We're going for a tender from the national civil protection agency: bare frames for 15-inch FPV quadcopters, 400 a year. Their regional workshops fit their own motors, electronics and batteries, then fly rescue lines, radios and medical packs to people cut off by floods. They'll measure the frame against the list below. Crews must also be able to change a broken arm in the field without taking the electronics out.

Each motor pulls up to 60 N and shouldn't rise more than 5 mm on its arm at that thrust. A 3 kg battery goes on top, up to 90 mm wide, 85 high and 180 long, and up to 3 kg of payload hangs underneath from M3 threads 62 mm apart. Allow 3 g on both. An arm tip has to take a 150 N sideways knock. The frame weighs no more than 1 kg, fits a 600 mm square case with the propellers off, and keeps at least 50 mm between propeller tips. It'll fly in drizzle.

It has to take motors up to 60 mm across, with four M3 screws on a 19 mm circle or four M4 on a 30 mm circle. The flight controller stack is on a 30.5 mm square, and other boards are on 30.5, 25.5 or 20 mm squares, all up to 22 mm tall. The camera is 19 mm wide. Two XT60 sockets and a USB-C socket must be reachable from above. At the tail go an XT90 main plug, which gets yanked with 60 N, and an SMA socket with a T antenna on 4 mm legs. The antenna mount should give, not snap, under a 50 N push. We're a small drone workshop: we can't cure our own composite mouldings, and our printers only run rigid plastics.

# The design

**What the loads ask for**

Four motors at 60 N lift 240 N. The battery and the payload each weigh 3 kg, so at 3 g each pulls about 90 N. The hard cases are at the ends of the arms: thrust bends an arm upward, and a knock bends it sideways. The frame has no driven axis of its own. It gives each motor a stiff seat, and the rotor runs in the motor's own bearings.

**How far apart the motors stand**

I set the motor diagonal at 645 mm, on a square X. Neighbouring motors are then 645/√2 = 456 mm apart, and 381 mm propellers leave 75 mm between tips. Seen from above, the propeller discs clear the nose by about 17 mm.

A 600 mm diagonal would leave only 43 mm between tips and put the discs about 2 mm over the nose. The rounded arm tips reach 361 mm from the centre, so the bare frame is 513 mm square and fits its case without folding. Hinges would add play at the worst place and gain nothing.

**One X or four arms**

A single X cut from thick plate has no joints, but one broken arm scraps it all and the electronics must come out. Four separate arms suit the crews.

Carbon tubes would be lighter for the same stiffness, but each needs a clamp at its root and a motor mount at its tip. A flat arm carries both as holes, so I take flat arms clamped between two plates.

**Arm section**

Each arm is T300 carbon-epoxy plate, 24 mm wide and 10 mm thick. From the outer clamp screw to the motor is 322.5 − 67.5 = 255 mm. With I = 24 × 10³/12 = 2,000 mm⁴ and E = 50 GPa, the motor rises 60 × 255³/(3 × 50,000 × 2,000) = 3.3 mm. An 8 mm arm would rise 6.5 mm and miss the limit.

At the outer screw hole, thrust gives 60 × 255/(19.8 × 10²/6) = 46 MPa. The 150 N knock gives about the same there, which is low for this laminate.

Aluminium of the same section loses on mass. An arm has a volume of about 78 cm³, which is 121 g in carbon and 211 g in aluminium. Four of those would take the frame past 1.2 kg. Phenolic laminate would bend roughly seven times as far, so our orders name the T300 plate, whatever laminate heading the parts list carries.

**The clamp and the arm change**

The arms lie between a 4 mm bottom plate and a 4 mm middle plate. Two M4 screws hold each arm, 32.5 and 67.5 mm from the centre. Thrust makes 15.3 N m at the outer screw. Over the 35 mm between screws that is 437 N, and the outer screw carries about 500 N. Tightened to 1.5 N m, an M4 screw clamps with roughly 1.5/(0.2 × 0.004) = 1,900 N, so the joint stays shut.

Screws alone would let a knocked arm shift within their holes. A cross-shaped centre key therefore holds the arm roots with 0.05 mm of play per side, half the play of the screws, and bears first.

The stack screws sit right on the arm axes. Each root is forked around one, and 6 mm holes in the bottom plate let a driver reach them. To change an arm, the crew takes out its two screws, slackens the other eight by half a turn and slides the arm outward. The stack stays where it is.

**Two decks and what sits between them**

The middle plate runs on to nose and tail as the lower deck. Twelve aluminium standoffs, 5 mm across and 25 mm long, carry the 2 mm top plate. The 25 mm gap takes 22 mm boards, even under the nut flanges, which stand 1.2 mm into it. Above the boards, only the USB-C socket needs more than the 3 mm left over.

Front and rear bays have all three board patterns, with slots for air. Four standoffs stand above the arms, so their lower screws are countersunk into the middle plate.

The top plate spans about 130 mm under the battery. With 90 N spread over it and 93 mm of width left beside the openings, bending is 90 × 130/8/(93 × 2²/6) = 24 MPa, and it sags less than 1 mm. A 4 mm top plate would double its mass for stiffness that nobody needs.

Two 2 mm camera plates stand on tabs in both decks, 19.2 mm apart. The tabs have enough play for the plates to close on a 19 mm camera.

**Holding the battery**

Two 20 mm straps pass through slots in the top plate. Round the largest pack a strap needs 113 mm below, 90 mm above and two legs of about 90 mm, or 383 mm. The sewn strap has 495 mm, which leaves some 110 mm of tail for a 55 mm hook tab. Four legs share 90 N, so each sees 22.5 N. Bent wire buckles take the pull.

Under a 180 mm pack stand four screw heads 1.65 mm high, and a lithium pack dented by steel heads can catch fire. So the pack lies on two TPU pads, each 80 mm long, 14 mm wide and 2.5 mm thick. Their holes grip the heads and let a driver in. With 90 N from the pack and four strap legs pulled to 50 N each, the pads bear 290 N on 2,130 mm², or 0.14 MPa. Solid TPU with a modulus of at least 10 MPa then gives 2.5 × 0.14/10 = 0.04 mm, so the pack stays 0.8 mm above the heads.

At that pull each strap also lifts the top plate with 100 N, about 25 mm inside a pad. This bends the plate harder than the spread load does, at 100 × 25/(93 × 2²/6) = 40 MPa, which is still low for the laminate. The plate bows up by about 1.7 mm, less than the pads' 2.5 mm.

**A tail that gives**

The plug and antenna share one soft TPU part, pushed over the two tail standoffs and squeezed 0.2 mm between the decks. A rigid print would fit our machines, but its antenna prongs would snap. The plug leaves at 55 degrees above level and the antenna socket at 37, so they spread apart. Two prongs end in rings for the antenna's legs and fold aside when pushed.

**Making 400 a year**

All plates, arms and keys are routed from cured carbon sheet. No laminate mould is needed, but every inside corner must keep a cutter's radius. A frame's key and arms are cut side by side from one sheet, so they match in thickness within 0.05 mm and the clamp grips all of them.

Standoffs are turned and tapped at both ends. The tail part is injection moulded with 1 degree of draft, and its slanted round holes are drilled afterwards. Buckles are bent from stainless wire. Battery pads are cut from TPU sheet. Strap blanks and hook tabs are cut and sewn. Screws and knurled press nuts are bought.

**Wires, assembly and service**

Motor wires lie on top of the arms and enter through the open sides. Carbon edges are sharp, so the long openings for straps and the battery lead have 0.4 mm chamfers on both faces. Crews grip the frame by its outer edges, so those of both decks and the bottom plate have the same chamfer. It only blunts an edge, so the motor wires still need a sleeve where they cross the decks' edges.

Assembly runs upward:
1. Press in the nuts, and screw the standoffs to the middle plate.
2. Lay the key and arms on the bottom plate, and close the clamp from below.
3. Add the camera plates, tail holder and top plate.
4. Press the battery pads over the screw heads and thread the straps.

The key's two screws are tightened last. A damaged standoff above an arm can only be changed with the clamp open.

**Check against the brief**

- Volume, 400 a year: met by routing, with one small mould.
- Motor rise, 5 mm: 3.3 mm for the arm alone. The clamp's own flex comes on top; to be tested.
- Battery size and 3 g: met for size. The hook tab's hold is to be tested. A 180 mm pack lies on two pads, 0.8 mm clear of the screw heads.
- Payload, 3 kg at 3 g: met, at 45 N for each of two M3 nuts 62 mm apart, whose flanges press on the plate at about 2 MPa.
- Knock, 150 N: low stress in the arm, but the forked root has prongs only 4 mm wide; to be tested.
- Mass, 1 kg: roughly 956 g in carbon, with 6 g for the battery's pads; a finished frame has to be weighed. The program's 871 g fits the lighter phenolic laminate under which the plates are booked.
- Case, 600 mm: met, at 513 mm.
- Propeller gap, 50 mm: met, at 75 mm.
- Boards, 22 mm tall: missed under the USB-C socket, which hangs into the front bay; met elsewhere. The socket must move forward, clear of the boards; its place, and the cable slot's, have to be worked out. The model below doesn't have this change yet, and it holds up the release.
- Motors, camera and sockets: met as drawn, with bolt circles of 19 and 30 mm, camera plates that close on 19 mm and an opening for each socket. Only the USB-C socket's new place is open. The arm tip reaches 39 mm past the motor axis, beyond a 60 mm motor.
- Plug pull, 60 N, and antenna push, 50 N: to be tested.
- Arm change: met for the stack, though the motor's wires must be freed. A spare from another sheet may differ in thickness, so we measure every set and every spare and mark the thickness on them. Crews fit a spare marked within 0.05 mm of their frame.
- Drizzle: to be tested. Rain gets in through the open sides and the slots, so the boards need a waterproof coating; we still have to ask the workshops for it. All screws are stainless, as blackened steel would rust if left wet.

design.py (build123d, millimetres) builds the pieces and their assembly, and ends with product, the parts list, where each made piece names the folder of its shop programs. Its other words: bodies: what moves as one, the first standing still; joins: how the copies of a body hold; joints: a tree, each at 0 in the pose drawn; order: each copy with the way it comes from, and how far; show: about six seconds of the product at work; in_place: wound, tied or threaded where it sits; limbs: a latch, tab or flap that bends as part of its piece; carries: the load of its use; yearly: how many are made in a year; spec: the ratings, loads, sizes and flows of such a product; tools: tool points with their payload.

FILE: design.py
"""Bare frame of a 15-inch FPV quadcopter. The nose points to -y."""
import math

from build123d import *


# Layers
PLATE_STOCK = "T300 carbon-epoxy plate, matte weave"  # what is ordered and cut: the sections need its modulus of 50 GPa or more
LAMINATE = "phenolic laminate"
BOTTOM_T, ARM_T, MIDDLE_T, BAY_H, TOP_T = 4, 10, 4, 25, 2
BUTTON_HEAD = {3: (5.7, 1.65, 2), 4: (7.6, 2.2, 2.5)}  # ISO 7380: across, high, key
SUNK_HEAD_D = 6.72  # ISO 10642 M3
PRESS_NUT = {3: (4.6, 1.8, 7, 1.2), 4: (5.8, 3, 8, 2)}  # over the knurl, shank length, flange, flange height
Z_BOTTOM = BUTTON_HEAD[4][1]  # the frame stands on its clamp screws
Z_ARM = Z_BOTTOM + BOTTOM_T
Z_MIDDLE = Z_ARM + ARM_T
Z_BAY = Z_MIDDLE + MIDDLE_T
Z_TOP = Z_BAY + BAY_H
Z_DECK = Z_TOP + TOP_T

# Holes
M2_HOLE, M25_HOLE, M3_HOLE, M4_HOLE = 2.2, 2.7, 3.2, 4.2
KNURL_BITE, KNURL_TEETH = 0.4, 18  # a press nut's drilled seat is this much under its knurl, and keeps a sharp mouth for the teeth
M3_SEAT, M4_SEAT = (round(PRESS_NUT[d][0] - KNURL_BITE, 1) for d in (3, 4))
SINK_DEPTH = 0.2  # a countersunk head lies this far under the face
SINK_D = SUNK_HEAD_D + 2 * SINK_DEPTH
CORNER_R = 1.1  # least inside corner of a routed opening

# Arm, along x from the centre of the frame
MOTOR_R = 645 / 2
ARM_ANGLES = (45, 135, 225, 315)
ARM_W = 24
ARM_EDGE = 0.4
ROOT_R, ROOT_W, ROOT_END, ROOT_CORNER_R = 14, 14, 37, 3  # narrowed root
ROOT_FORK_R = 1  # the root is forked, so that an arm slides out past the head of a stack screw
CLAMP_R = (32.5, 67.5)
ARM_NUT_R = 205
MOTOR_CIRCLES = {M3_HOLE: 19, M4_HOLE: 30}  # outrunner bolt circles, 4 x M3 and 4 x M4
MOTOR_BORE = 10.5
HEAD_W, WAIST_W, LOBE_R = 32, 28, 4.5
LOBE_AT, WAIST_AT, FLARE_AT, FLARE_R = 11, 6.5, 27, 70  # from the motor axis
TIP_AT, TIP_R = 42.5, 3  # the tip before it is rounded

# Centre key: a cross with a socket for each arm root
SET_MATCH = 0.05  # a frame's key and four arms are cut side by side from one sheet, and are this close in thickness
KEY_PLAY = 0.05  # at a socket's flanks and floor: half of a clamp screw's play, so the key locates the arm and bears first
KEY_HALF_L, KEY_HALF_W, KEY_WING, KEY_END, KEY_CORNER_R = 32, 24, 15, 9, 2.5
KEY_SCREW_X = 26

# Clamp of the bottom and middle plates
BODY_HALF_W, CLAMP_HALF_L, CLAMP_LOBE_R = 62, 50, 5.5
ARM_EDGE_Y = ARM_W / 2 * math.sqrt(2)  # where an arm's edge crosses the centre line
WINDOW_X, WINDOW_R = (36.5, 53), 2.5
CENTRE_HOLE = 5
STACK = 30.5  # flight controller pattern, M3
STACK_ACCESS = 6
ACCESSORY_PITCH = 62  # M3 payload threads
BELLY_NUTS = [(s * x, s * ACCESSORY_PITCH / 2) for s in (1, -1) for x in (0, STACK / 2)]  # nuts between the arms
BELLY_HOLES = [(0, 39), (0, -46)]

# Standoffs
STANDOFF_MATERIAL = "aluminium 6061-T6"
STANDOFF_D = 5
STANDOFF_CHAMFER = 0.1  # at the rim and beyond the thread, so that each end bears on 10 mm2
STANDOFF_M, STANDOFF_CORE, STANDOFF_THREAD = 3, 2.5, 8  # tapped at both ends
NOSE_POST, REAR_POST, TAIL_POST = (24, -170.5), (24, 66), (18, 165.5)
FRONT_POST = (REAR_POST[0], -REAR_POST[1])
CORNER_POST = (56.5, 62)
EAR_R = 4

# Outline shared by both decks
NOSE_HALF_W, NOSE_STEP_Y = 27, -143
TAIL_HALF_W, TAIL_STEP_Y, TAIL_CORNER_Y, TAIL_EAR_X = 29, 136.5, 163, 15
RAIL_X, RAIL_FRONT_Y, RAIL_REAR_Y = 38.5, -132, 127.5
RAIL_SLOT_X, RAIL_SLOT_START, RAIL_SLOT_SLANT = (30, 34.5), 70, 3.5
RAIL_SLOT_ENDS = (-134, 129)
OUTLINE_R = 3
SLOT_EDGE = 0.4  # chamfer on both faces, at the plates' outlines and where a strap or the battery's lead passes

# Middle plate
FLOOR_NOSE_Y, FLOOR_TAIL_Y = -173, 165
NECK_HALF_W, NECK_Y = 30, 62
BAY_Y = (-115, 113)
BAY_PATTERNS = {STACK: M3_HOLE, 25.5: M2_HOLE, 20: M2_HOLE}  # board patterns
BAY_VENTS = {16.7: 21, 11.7: 12.5}  # distance from the bay's centre: length
VENT_W, BAY_PORT_R = 2.2, 6.7
ACCESSORY_Y = 115
BUZZER_Y, BUZZER_D = -60, 10

# Top plate
DECK_HALF_L, DECK_SHOULDER_Y, DECK_SHOULDER_R = 68, 77, 24
NOSE_ARC_Y, NOSE_ARC_R = -166.5, 38
TAIL_NOTCH_Y, TAIL_NOTCH_HALF_W, TAIL_NOTCH_R = 161, 11, 8
STRAP_SLOT_X, STRAP_SLOT_W, SPINE_SLOT_W, SLOT_L, SLOT_PITCH = 56.5, 4, 5, 29, 41
LEAD_WINDOW = [(26.5, 19), (34.5, 25), (37, 21.5), (37, 14.5), (35.7, 12.5)]  # half of one
KITE = [(3, 65.5), (8.5, 65.5), (18, 76), (6, 76)]
XT60_AT, XT60_SIZE, XT60_BEVEL, XT60_SCREWS = (14.5, 147), (16.4, 8.4), 2.5, 20.6  # XT60E panel plug
VTX_Y, VTX_PATTERN = 112, 20
USB_Y, USB_SIZE, USB_SCREWS = -125, (9.6, 4.2), 16  # USB-C panel socket
CABLE_SLOT_Y, CABLE_SLOT = -137, (11, 3)
DECK_NUT_Y, DECK_NUT_PITCH = -129, 37

# Camera plates
CAMERA_Y, CAMERA_GAP, CAMERA_T = -157, 19.2, 2  # the play of the tabs lets the plates close on a 19 mm micro camera
CAMERA_NIP = 0.1  # higher than the standoffs, so that the top plate springs onto the shoulders
CAMERA_X = (CAMERA_GAP + CAMERA_T) / 2
CAMERA_L, CAMERA_WAIST, CAMERA_FOOT = 25, 15, 5  # rear half as the front
TAB_L, TAB_H, TAB_RELIEF_R, TAB_LEAD_IN = 12, 2, 1.1, 0.4
TAB_SLOT = (14, 2.5)
PIVOT_SLOT_L, CAMERA_WINDOW, CAMERA_WINDOW_Z = 11, (10, 6), 7  # upper window as the lower

# Tail holder: y behind the tail standoffs, z above the middle plate
HOLDER_MATERIAL = "TPU"
HOLDER_DRAFT = 1
HOLDER_GRIP = 0.2  # the sleeves stretch over the standoffs by this much, and the decks squeeze them by as much
HOLDER_H, SLEEVE_BORE = BAY_H + HOLDER_GRIP, STANDOFF_D - HOLDER_GRIP
SLEEVE_D, SLEEVE_LEAD_IN = 9.4, 0.5
HOLDER_HALF_W, HOLDER_WALL, HOLDER_FOOT_Y, HOLDER_CORNER_R = 22.5, 3, 27.5, 6
BROW_Y, BROW_Z, BROW_LEAN = 5, 27.5, 18
BROW_W, BROW_RECESS = 37, 1.5  # its face lies back between the side walls
HOOD_Z, HOOD_LEAN = 36, 22
XT90_AT, XT90_LEAN = (17.5, 26.5), 55  # behind the brow; the plug leaves upward, away from the video antenna
XT90_SEAT, XT90_SIZE, XT90_SCREWS = (40, 15), (22, 11), 30  # XT90 panel plug
XT90_POCKET = 36.5  # room for its nuts
SNOUT_W, SNOUT_H, SNOUT_Y, SNOUT_LEAN, SNOUT_CHIN = 16, 18.5, 42.5, 37, 4
SNOUT_WALL, SNOUT_SIDE = 2, 2.5  # the side walls carry the fork
SMA_AT, SMA_HOLE, SMA_SCREWS = 14, 6.5, 12.2  # SMA two-hole flange socket, up the snout's face
FORK_X, FORK_T, FORK_H = 14, 2.5, 5  # the soft prongs fold aside to slip over the legs of a T antenna
FORK_ROOT_Y, FORK_KNEE_Y = (32.5, 37), (41.5, 43)  # a prong's outer and inner edge
RING_Y, RING_D, RING_BORE = 48, 8, 3.8  # grips a 4 mm leg

# Battery pads: they keep the pack off the four screw heads under it
PAD_SIZE, PAD_R = (80, 14, 2.5), 3
PAD_BORE = BUTTON_HEAD[3][0] - HOLDER_GRIP  # grips a screw head

# Straps: 495 long as sewn, loop face outward. Round a pack 100 wide and 95 high, 89 of the tail folds back through the buckle
STRAP_L, STRAP_W, STRAP_T, STRAP_TIP_R = 540, 20, 1.5, 9  # the blank's length
HOOK_L, HOOK_T = 55, 1  # hook tape, sewn all round onto the loop face at the tip
EYE_LAP = 1.5 * STRAP_W  # folded back under the strap behind the buckle
TACKS, TACK_PITCH, TACK_SIZE, TACK_AT = 5, 2.4, (1.4, 18, 0.4), 13  # bar tacks through the lap; their middle, from the buckle's bar
THREAD_D = 0.4
FOLD_R, UNDER_RUN = 1.5, 108  # the run under the deck, where the slack lies in a fold
TAIL_FOLD, TAIL_CLOSE, SLOT_BEND = (-186, FOLD_R, 0), (19, 6, 6, 0), (90, 2, 0)
EYE, EYE_CLOSE = (205, FOLD_R, 0), (5.9, -25, 2, 0)
TAIL_END = {  # from the tip, through the buckle and down under the deck
    "front": [(69, *TAIL_FOLD), TAIL_CLOSE, (37, 96, 25, 0), (18, *SLOT_BEND)],
    "rear": [(73, *TAIL_FOLD), TAIL_CLOSE, (27, 90, 22, -10), (3, *SLOT_BEND)],
}
BUCKLE_END = {  # up through the deck and round the buckle
    "front": [(4, -40, 4, 0), (10, 124, 4, 0), (19, *EYE), EYE_CLOSE],
    "rear": [(16, -21, 4, 0), (23.5, 121, 4, 7), (38, *EYE), EYE_CLOSE],
}
LAP_BENDS = {"front": [(11.5, -150, 2.5, 0)], "rear": [(26, -25, 4, 0)]}  # the lap's free end curls inside the strap's last bend
SLACK_FOLD = {"front": 180, "rear": -180}
UNDER_BEND, EYE_BEND = 4, 9  # the rows of the run under the deck and of the eye
STRAP_POSE = {"front": (-39, 16, 10), "rear": (45, 33, 0)}  # y, lean, sag under the deck
STRAP_X = -1  # against the outer wall of the slots on the -x side
BUCKLE_TILT = {"front": 20, "rear": 4}
BUCKLE_WIRE, BUCKLE_L, BUCKLE_W, BUCKLE_R, BUCKLE_GAP = 2.5, 25, 15, 3.75, 0.5  # half-hard drawn wire; sizes on its centre line
BUCKLE_PLAY = 0.05


def both_sides(*points):
    return [(side * x, y) for x, y in points for side in (1, -1)]


def on_arms(*radii):
    return [(r * math.cos(math.radians(a)), r * math.sin(math.radians(a))) for r in radii for a in ARM_ANGLES]


FREE_POSTS = both_sides(NOSE_POST, FRONT_POST, REAR_POST, TAIL_POST)
CORNER_POSTS = both_sides(CORNER_POST, (CORNER_POST[0], -CORNER_POST[1]))
POSTS = FREE_POSTS + CORNER_POSTS
KEY_SCREWS = both_sides((KEY_SCREW_X, 0))
CLAMP_SCREWS = on_arms(*CLAMP_R) + KEY_SCREWS
FLOOR_NUTS = [(0, end * ACCESSORY_Y + way * ACCESSORY_PITCH / 2) for end in (-1, 1) for way in (-1, 1)]
DECK_NUTS = both_sides((DECK_NUT_PITCH / 2, DECK_NUT_Y))


def rounded(corners):
    """A face through corners (x, y, radius)."""
    with BuildSketch(mode=Mode.PRIVATE) as sketch:
        points = [c[:2] for c in corners]
        turn = sum(a[0] * b[1] - a[1] * b[0] for a, b in zip(points, points[1:] + points[:1]))
        Polygon(*(points if turn > 0 else points[::-1]), align=None)
        for x, y, radius in corners:
            if radius:
                fillet(sketch.vertices().sort_by_distance((x, y, 0))[0], radius)
    return sketch.sketch


def across(half):
    """Corners of the +x half, and their images in x."""
    return half + [(-x, y, r) for x, y, r in reversed(half) if x]


def along(half):
    """Corners of the +y half, and their images in y."""
    return half + [(x, -y, r) for x, y, r in reversed(half) if y]


def cut_pair(corners):
    """Cuts an opening on each side of the centre line."""
    for side in (1, -1):
        add(rounded([(side * x, y, r) for x, y, r in corners]), mode=Mode.SUBTRACT)


def drill(places, diameter):
    with Locations(*places):
        Circle(diameter / 2, mode=Mode.SUBTRACT)


def square(pitch, y=0):
    return both_sides((pitch / 2, y + pitch / 2), (pitch / 2, y - pitch / 2))


def rims(part, places, z):
    """The edges of the holes at these places, on the face at z."""
    circles = part.edges().filter_by(GeomType.CIRCLE)
    return [e for e in circles if any((e.arc_center - Vector(x, y, z)).length < 0.01 for x, y in places)]


def clamp_lobe(end):
    return (BODY_HALF_W, end * (BODY_HALF_W + ARM_EDGE_Y), CLAMP_LOBE_R)


def cut_clamp_windows():
    cut_pair(along([(x, x - ARM_EDGE_Y, WINDOW_R) for x in WINDOW_X]))


def deck_nose():
    return [(NOSE_HALF_W, NOSE_POST[1], 0), (NOSE_HALF_W, NOSE_STEP_Y, OUTLINE_R), (RAIL_X, RAIL_FRONT_Y, OUTLINE_R)]


def deck_tail():
    ear = (TAIL_POST[0] + EAR_R, TAIL_POST[1] + EAR_R)
    return [(RAIL_X, RAIL_REAR_Y, OUTLINE_R), (TAIL_HALF_W, TAIL_STEP_Y, OUTLINE_R),
            (TAIL_HALF_W, TAIL_CORNER_Y, OUTLINE_R), (*ear, OUTLINE_R), (TAIL_EAR_X, ear[1], OUTLINE_R)]


def add_nose_ears(sketch):
    before = [tuple(v) for v in sketch.vertices()]
    with Locations(*both_sides(NOSE_POST)):
        Circle(EAR_R)
    roots = [v for v in sketch.vertices() if tuple(v) not in before and abs(v.X) < NOSE_HALF_W + 0.01 and v.Y < NOSE_ARC_Y]
    fillet(roots, OUTLINE_R)


def cut_deck_slots():
    """Strap rails and the camera plates' tab slots, alike in both decks."""
    inner, outer = RAIL_SLOT_X
    for end in RAIL_SLOT_ENDS:
        start, slant = math.copysign(RAIL_SLOT_START, end), math.copysign(RAIL_SLOT_SLANT, end)
        cut_pair([(x, y, CORNER_R) for x, y in ((inner, start), (outer, start + slant), (outer, end - slant), (inner, end))])
    with Locations(*both_sides((CAMERA_X, CAMERA_Y))):
        SlotOverall(*TAB_SLOT, rotation=90, mode=Mode.SUBTRACT)


def strap_openings(face):
    """The openings in a deck's face that are long enough for a strap or the battery's lead."""
    return [wire for wire in face.inner_wires() if wire.bounding_box().size.Y > STRAP_W + 2]


def ease_edges(plate):
    """Chamfers the outline, where crews grip the frame, and the long openings."""
    wires = [wire for face in plate.faces().filter_by(Plane.XY) for wire in (face.outer_wire(), *strap_openings(face))]
    chamfer([edge for wire in wires for edge in wire.edges()], SLOT_EDGE)


def make_arm():
    shoulder = ROOT_END + (ARM_W - ROOT_W) / 2
    with BuildPart() as arm:
        with BuildSketch() as plan:
            add(rounded(along([
                (ROOT_R, ROOT_W / 2, KEY_CORNER_R), (ROOT_END, ROOT_W / 2, ROOT_CORNER_R), (shoulder, ARM_W / 2, ROOT_CORNER_R),
                (MOTOR_R - FLARE_AT, ARM_W / 2, FLARE_R), (MOTOR_R - LOBE_AT, HEAD_W / 2, LOBE_R), (MOTOR_R - WAIST_AT, WAIST_W / 2, OUTLINE_R),
                (MOTOR_R + WAIST_AT, WAIST_W / 2, OUTLINE_R), (MOTOR_R + LOBE_AT, HEAD_W / 2, LOBE_R), (MOTOR_R + TIP_AT, 0, TIP_R)])))
            SlotCenterToCenter(STACK * math.sqrt(2), STACK_ACCESS, mode=Mode.SUBTRACT)
            fillet(plan.vertices().group_by(Axis.X)[0].sort_by_distance((0, 0, 0))[:2], ROOT_FORK_R)
            drill([(r, 0) for r in CLAMP_R], M4_HOLE)
            drill([(ARM_NUT_R, 0)], M3_SEAT)
            with Locations((MOTOR_R, 0)):
                Circle(MOTOR_BORE / 2, mode=Mode.SUBTRACT)
                for hole, circle in MOTOR_CIRCLES.items():
                    with PolarLocations(circle / 2, 4, 45):
                        Circle(hole / 2, mode=Mode.SUBTRACT)
        extrude(amount=ARM_T)
        chamfer([edge for face in arm.faces().filter_by(Plane.XY) for edge in face.outer_wire().edges()], ARM_EDGE)
    return arm.part


def make_centre_key():
    side = (ROOT_W / 2 + KEY_PLAY) * math.sqrt(2)  # where a socket's flank crosses the centre lines
    floor = (ROOT_R - KEY_PLAY) * math.sqrt(2)
    with BuildPart() as key:
        with BuildSketch():
            quarter = [(KEY_HALF_W - side, KEY_HALF_W), ((floor - side) / 2, (floor + side) / 2),
                       ((floor + side) / 2, (floor - side) / 2), (KEY_WING + side, KEY_WING), (KEY_HALF_L, KEY_END)]
            add(rounded(across(along([(x, y, KEY_CORNER_R) for x, y in quarter]))))
            drill([(0, 0)], CENTRE_HOLE)
            drill(KEY_SCREWS, M4_HOLE)
        extrude(amount=ARM_T)
        chamfer(key.faces().sort_by(Axis.Z)[-1].outer_wire().edges(), ARM_EDGE)
    return key.part


def make_bottom_plate():
    with BuildPart() as plate:
        with BuildSketch():
            add(rounded(across(along([(CLAMP_HALF_L - ARM_EDGE_Y, CLAMP_HALF_L, OUTLINE_R), clamp_lobe(1)]))))
            cut_clamp_windows()
            drill(CLAMP_SCREWS, M4_HOLE)
            drill(square(STACK), STACK_ACCESS)
            drill([(0, 0)], CENTRE_HOLE)
            drill(BELLY_NUTS, M3_SEAT)
            drill(BELLY_HOLES, M25_HOLE)
        extrude(amount=BOTTOM_T)
        ease_edges(plate)
    return plate.part


def make_middle_plate():
    def neck(end):
        return [(RAIL_X, end * (NECK_Y + RAIL_X - NECK_HALF_W), OUTLINE_R), (NECK_HALF_W, end * NECK_Y, OUTLINE_R),
                (NECK_HALF_W, end * (NECK_HALF_W + ARM_EDGE_Y), OUTLINE_R), clamp_lobe(end)]

    with BuildPart() as plate:
        with BuildSketch() as plan:
            add(rounded(across([(NOSE_POST[0], FLOOR_NOSE_Y, 0), *deck_nose(), *neck(-1), *neck(1)[::-1], *deck_tail(),
                                (TAIL_NOTCH_HALF_W, FLOOR_TAIL_Y, OUTLINE_R)])))
            add_nose_ears(plan)
            cut_clamp_windows()
            cut_deck_slots()
            drill(CLAMP_SCREWS, M4_SEAT)
            drill(FLOOR_NUTS, M3_SEAT)
            drill(POSTS + square(STACK), M3_HOLE)
            drill([(0, 0)], CENTRE_HOLE)
            drill([(0, BUZZER_Y)], BUZZER_D)
            for y in BAY_Y:
                for pitch, hole in BAY_PATTERNS.items():
                    drill(square(pitch, y), hole)
                with Locations((0, y)):
                    with PolarLocations(BAY_PORT_R, 4):
                        Circle(M2_HOLE / 2, mode=Mode.SUBTRACT)
                    for distance, length in BAY_VENTS.items():
                        with PolarLocations(distance, 4):
                            SlotOverall(length, VENT_W, rotation=90, mode=Mode.SUBTRACT)
        extrude(amount=MIDDLE_T)
        ease_edges(plate)
        # Countersinks for the four standoff screws that lie on the arms
        chamfer(rims(plate, CORNER_POSTS, 0), (SINK_D - M3_HOLE) / 2)
    return plate.part


def make_top_plate():
    def shoulder(end):
        return [(RAIL_X, end * DECK_SHOULDER_Y, DECK_SHOULDER_R), (BODY_HALF_W, end * DECK_HALF_L, OUTLINE_R)]

    with BuildPart() as plate:
        with BuildSketch() as plan:
            add(rounded(across([(NOSE_POST[0], FLOOR_NOSE_Y, 0), *deck_nose(), *shoulder(-1), *shoulder(1)[::-1], *deck_tail(),
                                (TAIL_NOTCH_HALF_W, TAIL_NOTCH_Y, TAIL_NOTCH_R)])))
            with Locations((0, NOSE_ARC_Y - NOSE_ARC_R)):
                Circle(NOSE_ARC_R, mode=Mode.SUBTRACT)
            add_nose_ears(plan)
            cut_deck_slots()
            for x, width in ((-STRAP_SLOT_X, STRAP_SLOT_W), (0, SPINE_SLOT_W), (STRAP_SLOT_X, STRAP_SLOT_W)):
                with Locations((x, 0)), GridLocations(0, SLOT_PITCH, 1, 3):
                    SlotOverall(SLOT_L, width, rotation=90, mode=Mode.SUBTRACT)
            cut_pair(along([(x, y, CORNER_R) for x, y in LEAD_WINDOW]))
            for end in (1, -1):
                cut_pair([(x, end * y, CORNER_R) for x, y in KITE])
            (x, y), (length, width) = XT60_AT, XT60_SIZE
            plug = along([(-length / 2, width / 2, CORNER_R), (length / 2 - XT60_BEVEL, width / 2, CORNER_R), (length / 2, width / 2 - XT60_BEVEL, CORNER_R)])
            cut_pair([(x + u, y + v, r) for u, v, r in plug])
            drill(both_sides((x - XT60_SCREWS / 2, y), (x + XT60_SCREWS / 2, y)), M25_HOLE)
            for y, size in ((USB_Y, USB_SIZE), (CABLE_SLOT_Y, CABLE_SLOT)):
                with Locations((0, y)):
                    SlotOverall(*size, mode=Mode.SUBTRACT)
            drill(square(VTX_PATTERN, VTX_Y) + both_sides((USB_SCREWS / 2, USB_Y)), M2_HOLE)
            drill(DECK_NUTS, M3_SEAT)
            drill(POSTS, M3_HOLE)
        extrude(amount=TOP_T)
        ease_edges(plate)
    return plate.part


def make_battery_pad():
    length, width, high = PAD_SIZE
    with BuildPart() as pad:
        with BuildSketch():
            RectangleRounded(length, width, PAD_R)
            drill(both_sides((REAR_POST[0], 0)), PAD_BORE)
        extrude(amount=high)
    return pad.part


def make_camera_plate():
    """Lies flat: x along the frame, y upright."""
    shoulder = (BAY_H + CAMERA_NIP) / 2
    with BuildPart() as plate:
        with BuildSketch():
            add(rounded(across(along([(CAMERA_L / 2, shoulder, CORNER_R), (CAMERA_L / 2, shoulder - CAMERA_FOOT, OUTLINE_R), (CAMERA_WAIST / 2, 0, CAMERA_FOOT)]))))
            add(rounded(across(along([(TAB_L / 2, BAY_H / 2 + TAB_H, TAB_LEAD_IN)]))))
            with GridLocations(TAB_L + 2 * TAB_RELIEF_R, 2 * shoulder, 2, 2):
                Circle(TAB_RELIEF_R, mode=Mode.SUBTRACT)
            SlotOverall(PIVOT_SLOT_L, M2_HOLE, mode=Mode.SUBTRACT)
            with GridLocations(0, 2 * CAMERA_WINDOW_Z, 1, 2):
                RectangleRounded(*CAMERA_WINDOW, 2 * CORNER_R, mode=Mode.SUBTRACT)
        extrude(amount=CAMERA_T)
    return plate.part


def make_standoff():
    with BuildPart() as post:
        Cylinder(STANDOFF_D / 2, BAY_H, align=(Align.CENTER, Align.CENTER, Align.MIN))
        Hole(STANDOFF_CORE / 2)
        for end in post.faces().filter_by(Plane.XY):
            with Locations(end):
                Hole(STANDOFF_M / 2, STANDOFF_THREAD)
        chamfer(post.faces().filter_by(Plane.XY).sort_by(SortBy.AREA)[-2:].edges(), STANDOFF_CHAMFER)
    return post.part


def slope(angle):
    return math.tan(math.radians(angle))


def facing_back(y, z, lean):
    """A seat on the holder's centre line that looks back and up."""
    return Plane((0, y, z), x_dir=(-1, 0, 0), z_dir=(0, math.cos(math.radians(lean)), math.sin(math.radians(lean))))


XT90_PLANE = facing_back(*XT90_AT, XT90_LEAN)
SMA_PLANE = facing_back(SNOUT_Y, 0, SNOUT_LEAN)
SEAT_HOLES = [  # seat, place on it, diameter, wall
    (SMA_PLANE, (0, SMA_AT), SMA_HOLE, SNOUT_WALL),
    *[(SMA_PLANE, (0, SMA_AT + way * SMA_SCREWS / 2), M2_HOLE, SNOUT_WALL) for way in (1, -1)],
    *[(XT90_PLANE, place, M25_HOLE, HOLDER_WALL) for place in both_sides((XT90_SCREWS / 2, 0))],
]


def on_xt90_seat(up, depth=0):
    """(y, z) of a point so far up the seat from its middle, and so deep under it."""
    point = XT90_PLANE.from_local_coords((0, up, -depth))
    return point.Y, point.Z


def drafted(profile, width, draft=HOLDER_DRAFT):
    """A side profile (y, z) across the holder: this wide at the foot, and narrower upward by the draft."""
    with BuildPart(mode=Mode.PRIVATE) as slab:
        with BuildSketch(Plane.YZ):
            add(rounded([(y, z, 0) for y, z in profile]))
        extrude(amount=width, both=True)
        with BuildSketch(Plane.XZ):
            add(rounded(across([(width / 2, 0, 0), (width / 2 - HOOD_Z * slope(draft), HOOD_Z, 0)])))
        extrude(amount=2 * RING_Y, both=True, mode=Mode.INTERSECT)
    return slab.part


def hood(wall):
    """The hood's outside, or its inside behind a wall; the back leans forward and has round corners."""
    with BuildPart(mode=Mode.PRIVATE) as body:
        for z in (0, HOOD_Z):
            half, back = HOLDER_HALF_W - wall - z * slope(HOLDER_DRAFT), HOLDER_FOOT_Y - wall - z * slope(HOOD_LEAN)
            with BuildSketch(Plane.XY.offset(z)):
                add(rounded(across([(half, 0, 0), (half, back, HOLDER_CORNER_R - wall)])))
        loft(ruled=True)
    return body.part


def holder_room():
    """The room in the hood, under the XT90 seat and in the snout, open to the front and below."""
    (front_y, front_z), (back_y, back_z) = (on_xt90_seat(way * (XT90_SIZE[1] + 1) / 2, HOLDER_WALL) for way in (1, -1))
    ceiling = [(0, BROW_Z), (front_y, front_z), (back_y, back_z)]
    roof, face = SNOUT_H - SNOUT_WALL, SNOUT_Y - SNOUT_WALL / math.cos(math.radians(SNOUT_LEAN))
    throat = face - SNOUT_CHIN * slope(SNOUT_LEAN)
    with BuildPart(mode=Mode.PRIVATE) as room:
        add(hood(HOLDER_WALL))
        add(drafted([(0, 0), *ceiling, (HOLDER_FOOT_Y, back_z), (HOLDER_FOOT_Y, 0)], 2 * HOLDER_HALF_W), mode=Mode.INTERSECT)
        add(drafted([(0, 0), *ceiling, (back_y + back_z * slope(HOLDER_DRAFT), 0)], XT90_POCKET))
        add(drafted([(0, 0), (0, roof), (face - roof * slope(SNOUT_LEAN), roof), (throat, SNOUT_CHIN),
                     (throat + SNOUT_CHIN * slope(HOLDER_DRAFT), 0)], SNOUT_W - 2 * SNOUT_SIDE))
    return room.part


def holder_fork():
    """Two prongs from the snout's side walls, each ending in a ring."""
    root, outer, end = (SNOUT_W - SNOUT_SIDE) / 2, FORK_X + FORK_T / 2, RING_Y + RING_D
    prong = [(root, FORK_ROOT_Y[0]), (outer, FORK_KNEE_Y[0]), (outer, end),
             (outer - FORK_T, end), (outer - FORK_T, FORK_KNEE_Y[1]), (root, FORK_ROOT_Y[1])]
    with BuildPart(mode=Mode.PRIVATE) as fork:
        with BuildSketch():
            for side in (1, -1):
                add(rounded([(side * x, y, 0) for x, y in prong]))
        extrude(amount=RING_D + 1, taper=HOLDER_DRAFT)
        with BuildSketch(Plane.YZ):
            Rectangle(RING_Y, FORK_H, align=(Align.MIN, Align.MIN))
            with Locations((RING_Y, RING_D / 2)):
                Circle(RING_D / 2)
                Circle(RING_BORE / 2, mode=Mode.SUBTRACT)
        extrude(amount=HOLDER_HALF_W, both=True, mode=Mode.INTERSECT)
    return fork.part


def make_tail_holder(holes=SEAT_HOLES):
    """Without its holes, it is the moulding before drilling."""
    brow_top = BROW_Y + (HOOD_Z - BROW_Z) * slope(BROW_LEAN)
    (top_y, top_z), (low_y, low_z) = (on_xt90_seat(way * XT90_SEAT[1] / 2) for way in (1, -1))
    chin = SNOUT_Y - SNOUT_CHIN * slope(SNOUT_LEAN)
    sleeves = both_sides((TAIL_POST[0], 0))
    with BuildPart() as holder:
        add(hood(0))
        # Step for the top plate, and the brow above it
        with BuildSketch(Plane.YZ):
            Polygon((0, HOLDER_H), (BROW_Y, HOLDER_H), (BROW_Y, BROW_Z), (brow_top, HOOD_Z), (0, HOOD_Z), align=None)
        extrude(amount=HOLDER_HALF_W, both=True, mode=Mode.SUBTRACT)
        add(drafted([(0, HOLDER_H), (BROW_Y + BROW_RECESS, HOLDER_H), (BROW_Y + BROW_RECESS, BROW_Z), (brow_top + BROW_RECESS, HOOD_Z), (0, HOOD_Z)],
                    BROW_W, -HOLDER_DRAFT), mode=Mode.SUBTRACT)
        # XT90 seat: its lower half stands out of the back wall, its upper half is sunk into it
        add(drafted([(top_y, 0), (top_y, top_z), (low_y, low_z), (low_y + low_z * slope(HOLDER_DRAFT), 0)], XT90_SEAT[0]))
        add(drafted([(top_y - (HOOD_Z - top_z) * slope(HOLDER_DRAFT), HOOD_Z), (top_y, top_z), (low_y, low_z), (low_y, HOOD_Z)],
                    BROW_W, -HOLDER_DRAFT), mode=Mode.SUBTRACT)
        # Snout with the SMA seat
        add(drafted([(top_y, 0), (top_y, SNOUT_H), (SNOUT_Y - SNOUT_H * slope(SNOUT_LEAN), SNOUT_H), (chin, SNOUT_CHIN),
                     (chin + SNOUT_CHIN * slope(HOLDER_DRAFT), 0)], SNOUT_W))
        add(holder_fork())
        add(holder_room(), mode=Mode.SUBTRACT)
        with BuildSketch(XT90_PLANE):
            RectangleRounded(*XT90_SIZE, CORNER_R)
        extrude(amount=-HOLDER_WALL, mode=Mode.SUBTRACT)
        for seat, place, diameter, wall in holes:
            with BuildSketch(seat):
                with Locations(place):
                    Circle(diameter / 2)
            extrude(amount=-wall, mode=Mode.SUBTRACT)
        # Sleeves for the tail standoffs; their bores grip, and have no draft
        with Locations(*sleeves):
            Cone(SLEEVE_D / 2, SLEEVE_D / 2 - HOLDER_H * slope(HOLDER_DRAFT), HOLDER_H, align=(Align.CENTER, Align.CENTER, Align.MIN))
            Hole(SLEEVE_BORE / 2)
        chamfer([e for e in rims(holder, sleeves, 0) if math.isclose(e.radius, SLEEVE_BORE / 2)], SLEEVE_LEAD_IN)
    return holder.part


def in_bend(start, angle, radius, skew, share):
    """Where the webbing lies after a share of a bend: x square to the bend line, y along it."""
    middle = math.copysign(radius + STRAP_T / 2, angle)
    drift = share * math.radians(angle) * middle * math.tan(math.radians(skew))
    return start * Rot(0, 0, skew) * Pos(0, -drift, middle) * Rot(0, -share * angle, 0) * Pos(0, 0, -middle)


def bend_length(angle, radius, skew):
    return math.radians(abs(angle)) * (radius + STRAP_T / 2) / math.cos(math.radians(skew))


def run_length(rows):
    return sum(run + bend_length(*bend) for run, *bend in rows)


def strap_bends(which):
    """All rows from the tip to the eye's lap. What a battery would take up lies folded under the deck."""
    fold, back = ((way * SLACK_FOLD[which], FOLD_R, 0) for way in (1, -1))
    taut = run_length([*TAIL_END[which], (0, *fold), (0, *back), (UNDER_RUN, *SLOT_BEND), *BUCKLE_END[which]])
    slack = (STRAP_L - EYE_LAP - taut) / 2
    run = (UNDER_RUN + slack) / 2
    return [*TAIL_END[which], (run, *fold), (slack, *back), (run, *SLOT_BEND), *BUCKLE_END[which], *LAP_BENDS[which]]


def bend_starts(which):
    """The place of each bend's start, and last the place of the strap's end."""
    place, starts = Location(), []
    for run, angle, radius, skew in strap_bends(which):
        starts.append(place * Pos(run, 0, 0))
        place = in_bend(starts[-1], angle, radius, skew, 1) * Rot(0, 0, -skew)
    return [*starts, place * Pos(EYE_LAP - run_length(LAP_BENDS[which]), 0, 0)]


def strap_outline(length):
    return rounded(along([(0, STRAP_W / 2, STRAP_TIP_R), (length, STRAP_W / 2, 0)]))


def laid_strap(which):
    def section(place, skew):
        with BuildSketch(mode=Mode.PRIVATE) as cut:
            Rectangle(STRAP_W / math.cos(math.radians(skew)), STRAP_T)
        return cut.face().moved(place * Plane.YZ.location)

    bends, starts = strap_bends(which), bend_starts(which)
    with BuildPart() as strap:
        with BuildSketch():
            add(strap_outline(bends[0][0]))
        extrude(amount=STRAP_T / 2, both=True)
        last = None
        for start, (_, angle, radius, skew) in zip(starts, bends):
            cuts = [section(in_bend(start, angle, radius, skew, k / 8), skew) for k in range(9)]
            if last:
                loft([last, cuts[0]], ruled=True)
            if skew:
                loft(cuts)
            else:
                hinge = Plane(start * Pos(0, 0, math.copysign(radius + STRAP_T / 2, angle)))
                revolve(cuts[0], Axis(hinge.origin, hinge.y_dir * -math.copysign(1, angle)), abs(angle))
            last = cuts[-1]
        loft([last, section(starts[-1], 0)], ruled=True)
    return strap.part


def make_front_strap():
    return laid_strap("front")


def make_rear_strap():
    return laid_strap("rear")


def strap_place(which):
    """The run under the top plate sets the place of the whole strap."""
    y, lean, sag = STRAP_POSE[which]
    drop = sag + STRAP_W / 2 * math.sin(math.radians(lean)) + STRAP_T / 2 * math.cos(math.radians(lean))
    under = bend_starts(which)[UNDER_BEND] * Pos(UNDER_RUN / 2 - strap_bends(which)[UNDER_BEND][0], 0, 0)
    return Pos(STRAP_X, y, Z_TOP - drop) * Rot(lean, 0, 0) * under.inverse()


def make_hook_tab():
    """The hooks point down."""
    with BuildPart() as tab:
        with BuildSketch():
            add(strap_outline(HOOK_L))
        extrude(amount=HOOK_T)
    return tab.part


def hook_place(which):
    return strap_place(which) * Pos(0, 0, -STRAP_T / 2 - HOOK_T)


def make_eye_seam():
    """The bar tacks as they stand out of the webbing; the thread runs on from one to the next."""
    width, length, high = TACK_SIZE
    with BuildPart() as seam:
        with BuildSketch():
            with GridLocations(TACK_PITCH, 0, TACKS, 1):
                SlotOverall(length, width, rotation=90)
            with Locations(*[((k + 1 - TACKS / 2) * TACK_PITCH, (-1) ** k * (length / 2 - width)) for k in range(TACKS - 1)]):
                Rectangle(TACK_PITCH, THREAD_D)
        extrude(amount=high)
    return seam.part


def seam_place(which):
    return strap_place(which) * bend_starts(which)[EYE_BEND] * Pos(-TACK_AT, 0, -STRAP_T / 2) * Rot(180, 0, 0)


def buckle_place(which):
    eye = bend_starts(which)[EYE_BEND] * Pos(FOLD_R - BUCKLE_WIRE / 2 - BUCKLE_PLAY, 0, FOLD_R + STRAP_T / 2)
    return strap_place(which) * eye * Rot(0, BUCKLE_TILT[which], 0)


def make_buckle():
    """The butt ends lie in the strap's eye, on the y axis."""
    half = BUCKLE_L / 2
    with BuildPart() as buckle:
        with BuildLine() as wire:
            FilletPolyline((0, BUCKLE_GAP / 2), (0, half), (BUCKLE_W, half), (BUCKLE_W, -half), (0, -half), (0, -BUCKLE_GAP / 2), radius=BUCKLE_R)
        with BuildSketch(Plane.XZ.offset(-BUCKLE_GAP / 2)):
            Circle(BUCKLE_WIRE / 2)
        sweep(path=wire.line)
    return buckle.part


def button_screw(d, length):
    across_head, high, key = BUTTON_HEAD[d]
    with BuildPart() as screw:
        with BuildSketch(Plane.XZ):
            with BuildLine():
                rim = Polyline((0.6 * key, high), (0, high), (0, -length), (0.4 * d, -length), (d / 2, 0.1 * d - length), (d / 2, 0),
                               (across_head / 2, 0), (across_head / 2, 0.15 * high))
                RadiusArc(rim @ 0, rim @ 1, 0.6 * across_head)
            make_face()
        revolve(axis=Axis.Z)
        with BuildSketch(Plane.XY.offset(high)):
            RegularPolygon(key / 2, 6, major_radius=False)
        extrude(amount=-0.6 * high, mode=Mode.SUBTRACT)
    return screw.part


def countersunk_screw(d, length):
    with BuildPart() as screw:
        with BuildSketch(Plane.XZ):
            Polygon((0, 0), (0, -length), (0.4 * d, -length), (d / 2, 0.1 * d - length), (d / 2, (d - SUNK_HEAD_D) / 2), (SUNK_HEAD_D / 2, 0), align=None)
        revolve(axis=Axis.Z)
        with BuildSketch():
            RegularPolygon(BUTTON_HEAD[d][2] / 2, 6, major_radius=False)
        extrude(amount=-0.4 * d, mode=Mode.SUBTRACT)
    return screw.part


def press_nut(d):
    """The straight knurl broaches its own grooves in the laminate."""
    knurl, shank, flange, high = PRESS_NUT[d]
    with BuildPart() as nut:
        Cylinder(flange / 2, high, align=(Align.CENTER, Align.CENTER, Align.MIN))
        with BuildSketch():
            Polygon(*[Vector((knurl - k % 2 * 1.5 * KNURL_BITE) / 2, 0).rotate(Axis.Z, 180 * k / KNURL_TEETH) for k in range(2 * KNURL_TEETH)], align=None)
        extrude(amount=-shank)
        Hole(d / 2)
    return nut.part


def make_clamp_screw():
    return button_screw(4, 20)


def make_top_screw():
    return button_screw(3, 8)


def make_floor_screw():
    return button_screw(3, 10)


def make_sunk_screw():
    return countersunk_screw(3, 10)


def make_clamp_nut():
    return press_nut(4)


def make_accessory_nut():
    return press_nut(3)


if __name__ == "__main__":
    arm, standoff, camera_plate, buckle = make_arm(), make_standoff(), make_camera_plate(), make_buckle()
    clamp_screw, top_screw, floor_screw = make_clamp_screw(), make_top_screw(), make_floor_screw()
    sunk_screw, clamp_nut, accessory_nut = make_sunk_screw(), make_clamp_nut(), make_accessory_nut()
    hook_tab, eye_seam, battery_pad = make_hook_tab(), make_eye_seam(), make_battery_pad()
    DOWN = (180, 0, 0)
    assembly = Compound(children=[
        Location((0, 0, Z_BOTTOM)) * make_bottom_plate(),  # Bottom plate-1
        Location((0, 0, Z_ARM)) * make_centre_key(),  # Centre key-1
        *[Location((0, 0, Z_ARM), (0, 0, angle)) * arm for angle in ARM_ANGLES],  # Arm
        Location((0, 0, Z_MIDDLE)) * make_middle_plate(),  # Middle plate-1
        Location((0, 0, Z_TOP)) * make_top_plate(),  # Top plate-1
        *[Location((x, y, Z_BAY)) * standoff for x, y in POSTS],  # Standoff
        *[Plane.YZ.shift_origin((0, CAMERA_Y, Z_BAY + BAY_H / 2)).offset(x - CAMERA_T / 2).location * camera_plate for x in (CAMERA_X, -CAMERA_X)],  # Camera plate
        Location((0, TAIL_POST[1], Z_BAY)) * make_tail_holder(),  # Tail holder-1
        *[Location((0, y, Z_DECK)) * battery_pad for y in (FRONT_POST[1], REAR_POST[1])],  # Battery pad
        strap_place("front") * make_front_strap(),  # Front strap-1
        strap_place("rear") * make_rear_strap(),  # Rear strap-1
        *[buckle_place(which) * buckle for which in STRAP_POSE],  # Buckle
        *[hook_place(which) * hook_tab for which in STRAP_POSE],  # Hook tab
        *[seam_place(which) * eye_seam for which in STRAP_POSE],  # Eye seam
        *[Location((x, y, Z_BOTTOM), DOWN) * clamp_screw for x, y in CLAMP_SCREWS],  # Clamp screw
        *[Location((x, y, Z_BAY)) * clamp_nut for x, y in CLAMP_SCREWS],  # Clamp nut
        *[Location((x, y, Z_DECK)) * top_screw for x, y in POSTS],  # Top screw
        *[Location((x, y, Z_MIDDLE), DOWN) * floor_screw for x, y in FREE_POSTS],  # Floor screw
        *[Location((x, y, Z_MIDDLE + SINK_DEPTH), DOWN) * sunk_screw for x, y in CORNER_POSTS],  # Sunk screw
        *[Location((x, y, Z_MIDDLE)) * accessory_nut for x, y in on_arms(ARM_NUT_R)],  # Accessory nut
        *[Location((x, y, Z_ARM)) * accessory_nut for x, y in BELLY_NUTS],  # Accessory nut
        *[Location((x, y, Z_BAY)) * accessory_nut for x, y in FLOOR_NUTS],  # Accessory nut
        *[Location((x, y, Z_TOP), DOWN) * accessory_nut for x, y in DECK_NUTS],  # Accessory nut
    ])


def copies(name, first, last):
    return [f"{name}-{k}" for k in range(first, last + 1)]


def put(names, way, travel):
    return [{"put": names, "from": way, "travel": travel}]


def routed(folder):
    return {"folder": folder, "material": LAMINATE, "finish": "#4c4e4a plastic"}


def knurled_nut(d, pitch, grams):
    knurl, shank, flange, high = PRESS_NUT[d]
    return {"bought": f"knurled press nut M{d}, shank {knurl} x {shank}, flange {flange} x {high}",
            "material": "stainless steel 303", "finish": "stainless steel", "grams": grams,
            "threads": [{"male": False, "d": d, "pitch": pitch, "from": [0, 0, -shank], "to": [0, 0, high]}]}


def strap_tail(which, tab):
    # The hook end peels over until it lies on the eye, and then draws out of the buckle
    length = TAIL_END[which][0][0] - 2
    root = Plane(strap_place(which) * Pos(length, 0, 0))
    return {"name": f"{which} strap tail", "of": f"{which.title()} strap-1", "at": root.origin, "axis": root.y_dir, "range": [0, 160],
            "box": [[-1, -STRAP_W / 2 - 1, -STRAP_T / 2 - 0.1], [length, STRAP_W / 2 + 1, STRAP_T]], "with": [tab]}


PAYLOAD_KG, BATTERY_N, THRUST_N = 3, 90, 60  # a 3 kg battery at the 3 g of full thrust
KNOCK_N, PLUG_N, FINGER_N = 150, 60, 50  # on an arm's tip, the XT90 plug and an antenna ring
ABOVE, BELOW = [0, 0, 1], [0, 0, -1]
ARMS, ARM_NUTS = copies("Arm", 1, 4), copies("Accessory nut", 1, 4)
PLATE_NUTS = {
    "Bottom plate-1": copies("Accessory nut", 5, 8),
    "Middle plate-1": copies("Accessory nut", 9, 12) + copies("Clamp nut", 1, 10),
    "Top plate-1": copies("Accessory nut", 13, 14),
}
TAIL_POSTS = copies("Standoff", 7, 8)
STRAPS = list(zip(("Front strap-1", "Rear strap-1"), copies("Buckle", 1, 2), copies("Hook tab", 1, 2), copies("Eye seam", 1, 2)))

# The frame is sold bare: it has no motors, boards or cables, and so no drives and no supply rails.
product = {
    "name": "FPV quadcopter frame",
    "yearly": 400,
    "pieces": {
        "Arm": routed("arm"),
        "Centre key": routed("centre_key"),
        "Bottom plate": routed("bottom_plate"),
        "Middle plate": routed("middle_plate"),
        "Top plate": routed("top_plate"),
        "Camera plate": routed("camera_plate"),
        "Standoff": {"folder": "standoff", "material": STANDOFF_MATERIAL, "finish": "black anodised"},
        "Tail holder": {"folder": "tail_holder", "material": HOLDER_MATERIAL, "finish": "#303234 rubber"},
        "Battery pad": {"folder": "battery_pad", "material": HOLDER_MATERIAL, "finish": "#303234 rubber"},
        "Front strap": {"folder": "front_strap", "material": "fabric", "finish": "#26282b fabric"},
        "Rear strap": {"folder": "rear_strap", "material": "fabric", "finish": "#26282b fabric"},
        "Hook tab": {"folder": "hook_tab", "material": "fabric", "finish": "#26282b fabric"},
        "Eye seam": {"bought": f"bonded nylon thread Tex 70, sewn as {TACKS} bar tacks", "material": "fabric", "finish": "#3a3d41 fabric", "grams": 0.1},
        "Buckle": {"folder": "buckle", "material": "stainless steel 304", "finish": "stainless steel"},
        "Clamp screw": {"bought": "ISO7380 M4x20", "finish": "stainless steel"},
        "Clamp nut": knurled_nut(4, 0.7, grams=0.9),
        "Top screw": {"bought": "ISO7380 M3x8", "finish": "stainless steel"},
        "Floor screw": {"bought": "ISO7380 M3x10", "finish": "stainless steel"},
        "Sunk screw": {"bought": "ISO10642 M3x10", "finish": "stainless steel"},
        "Accessory nut": knurled_nut(3, 0.5, grams=0.4),
    },
    "bodies": {"frame": ["Bottom plate-1"]},
    "joins": [
        *[[nut, arm, "press"] for nut, arm in zip(ARM_NUTS, ARMS)],
        *[[nut, plate, "press"] for plate, nuts in PLATE_NUTS.items() for nut in nuts],
        *[["Tail holder-1", post, "press"] for post in TAIL_POSTS],
        # Each battery pad grips the two screw heads in its holes
        *[[f"Battery pad-{k}", screw, "press"] for k in (1, 2) for screw in copies("Top screw", 2 * k + 1, 2 * k + 2)],
        # The seam shuts the strap's eye, in which the buckle is captive
        *[[strap, sewn, "sew"] for strap, _, tab, seam in STRAPS for sewn in (tab, seam)],
        # A strap is wound round the top plate through two closed slots, and shut by its hook tab
        *[[strap, "Top plate-1", "tie"] for strap, *_ in STRAPS],
    ],
    "joints": [],
    "limbs": [strap_tail(which, tab) for which, tab in zip(STRAP_POSE, copies("Hook tab", 1, 2))],
    "order": [
        {"put": ["Bottom plate-1"]},
        *put(PLATE_NUTS["Bottom plate-1"], ABOVE, 10),
        *put(["Centre key-1"], ABOVE, 15),
        # The arms are laid into the open key, and the middle plate closes the clamp on them
        *[step for arm, nut in zip(ARMS, ARM_NUTS) for step in (
            {"group": arm.lower(), "steps": [{"put": [arm]}, *put([nut], ABOVE, 10)]},
            *put([f"@{arm.lower()}"], ABOVE, 15))],
        {"group": "floor", "steps": [
            {"put": ["Middle plate-1"]},
            *put(PLATE_NUTS["Middle plate-1"], ABOVE, 10),
            *put(copies("Standoff", 1, 12), ABOVE, 10),
            *put(copies("Floor screw", 1, 8) + copies("Sunk screw", 1, 4), BELOW, 15)]},
        *put(["@floor"], ABOVE, 20),
        # All ten are started loose; the arms' eight are tightened crosswise, and the key's two last.
        # To change an arm, its two screws come out and the others are slackened by half a turn
        *put(copies("Clamp screw", 1, 10), BELOW, 25),
        *put(copies("Camera plate", 1, 2), ABOVE, 30),
        *put(["Tail holder-1"], ABOVE, 30),
        {"group": "deck", "steps": [{"put": ["Top plate-1"]}, *put(PLATE_NUTS["Top plate-1"], BELOW, 10)]},
        *put(["@deck"], ABOVE, 20),
        *put(copies("Top screw", 1, 12), ABOVE, 15),
        *put(copies("Battery pad", 1, 2), ABOVE, 15),
        # Buckle and hook tab are sewn on beforehand, on the flat, and the strap is threaded tail first
        *[step for strap, buckle, tab, seam in STRAPS for step in (
            *put([buckle], ABOVE, 20),
            *[{"put": [piece], "in_place": "threaded"} for piece in (strap, tab, seam)])],
    ],
    "show": [
        {"move": {"front strap tail": 120}, "seconds": 1.5},
        {"move": {"rear strap tail": 120}, "seconds": 1.5},
        {"move": {"front strap tail": 0}, "seconds": 1.5},
        {"move": {"rear strap tail": 0}, "seconds": 1.5},
    ],
    "tools": [{"on": "Bottom plate-1", "at": [0, 0, Z_BOTTOM], "payload_kg": PAYLOAD_KG}],
    "carries": [{"on": ["Top plate-1"], "newtons": BATTERY_N}],
    "spec": {
        "grams": 871,
        "mates": [["Arm-1", "PCD 19"], ["Arm-1", "PCD 30"], ["Middle plate-1", "holes 30.5"]],
        "loads": [
            *[{"on": arm, "newtons": THRUST_N, "way": ABOVE, "at": [x, y, Z_MIDDLE]} for arm, (x, y) in zip(ARMS, on_arms(MOTOR_R))],
            {"on": "Arm-1", "newtons": KNOCK_N, "way": [1, -1, 0], "at": [*on_arms(MOTOR_R + TIP_AT - 2 * TIP_R)[0], Z_ARM + ARM_T / 2]},
            {"on": "Tail holder-1", "newtons": PLUG_N, "way": XT90_PLANE.z_dir, "at": [XT90_SCREWS / 2, TAIL_POST[1] + XT90_AT[0], Z_BAY + XT90_AT[1]]},
            {"on": "Tail holder-1", "newtons": FINGER_N, "way": BELOW, "at": [FORK_X, TAIL_POST[1] + RING_Y, Z_BAY + RING_D]},
        ],
    },
}
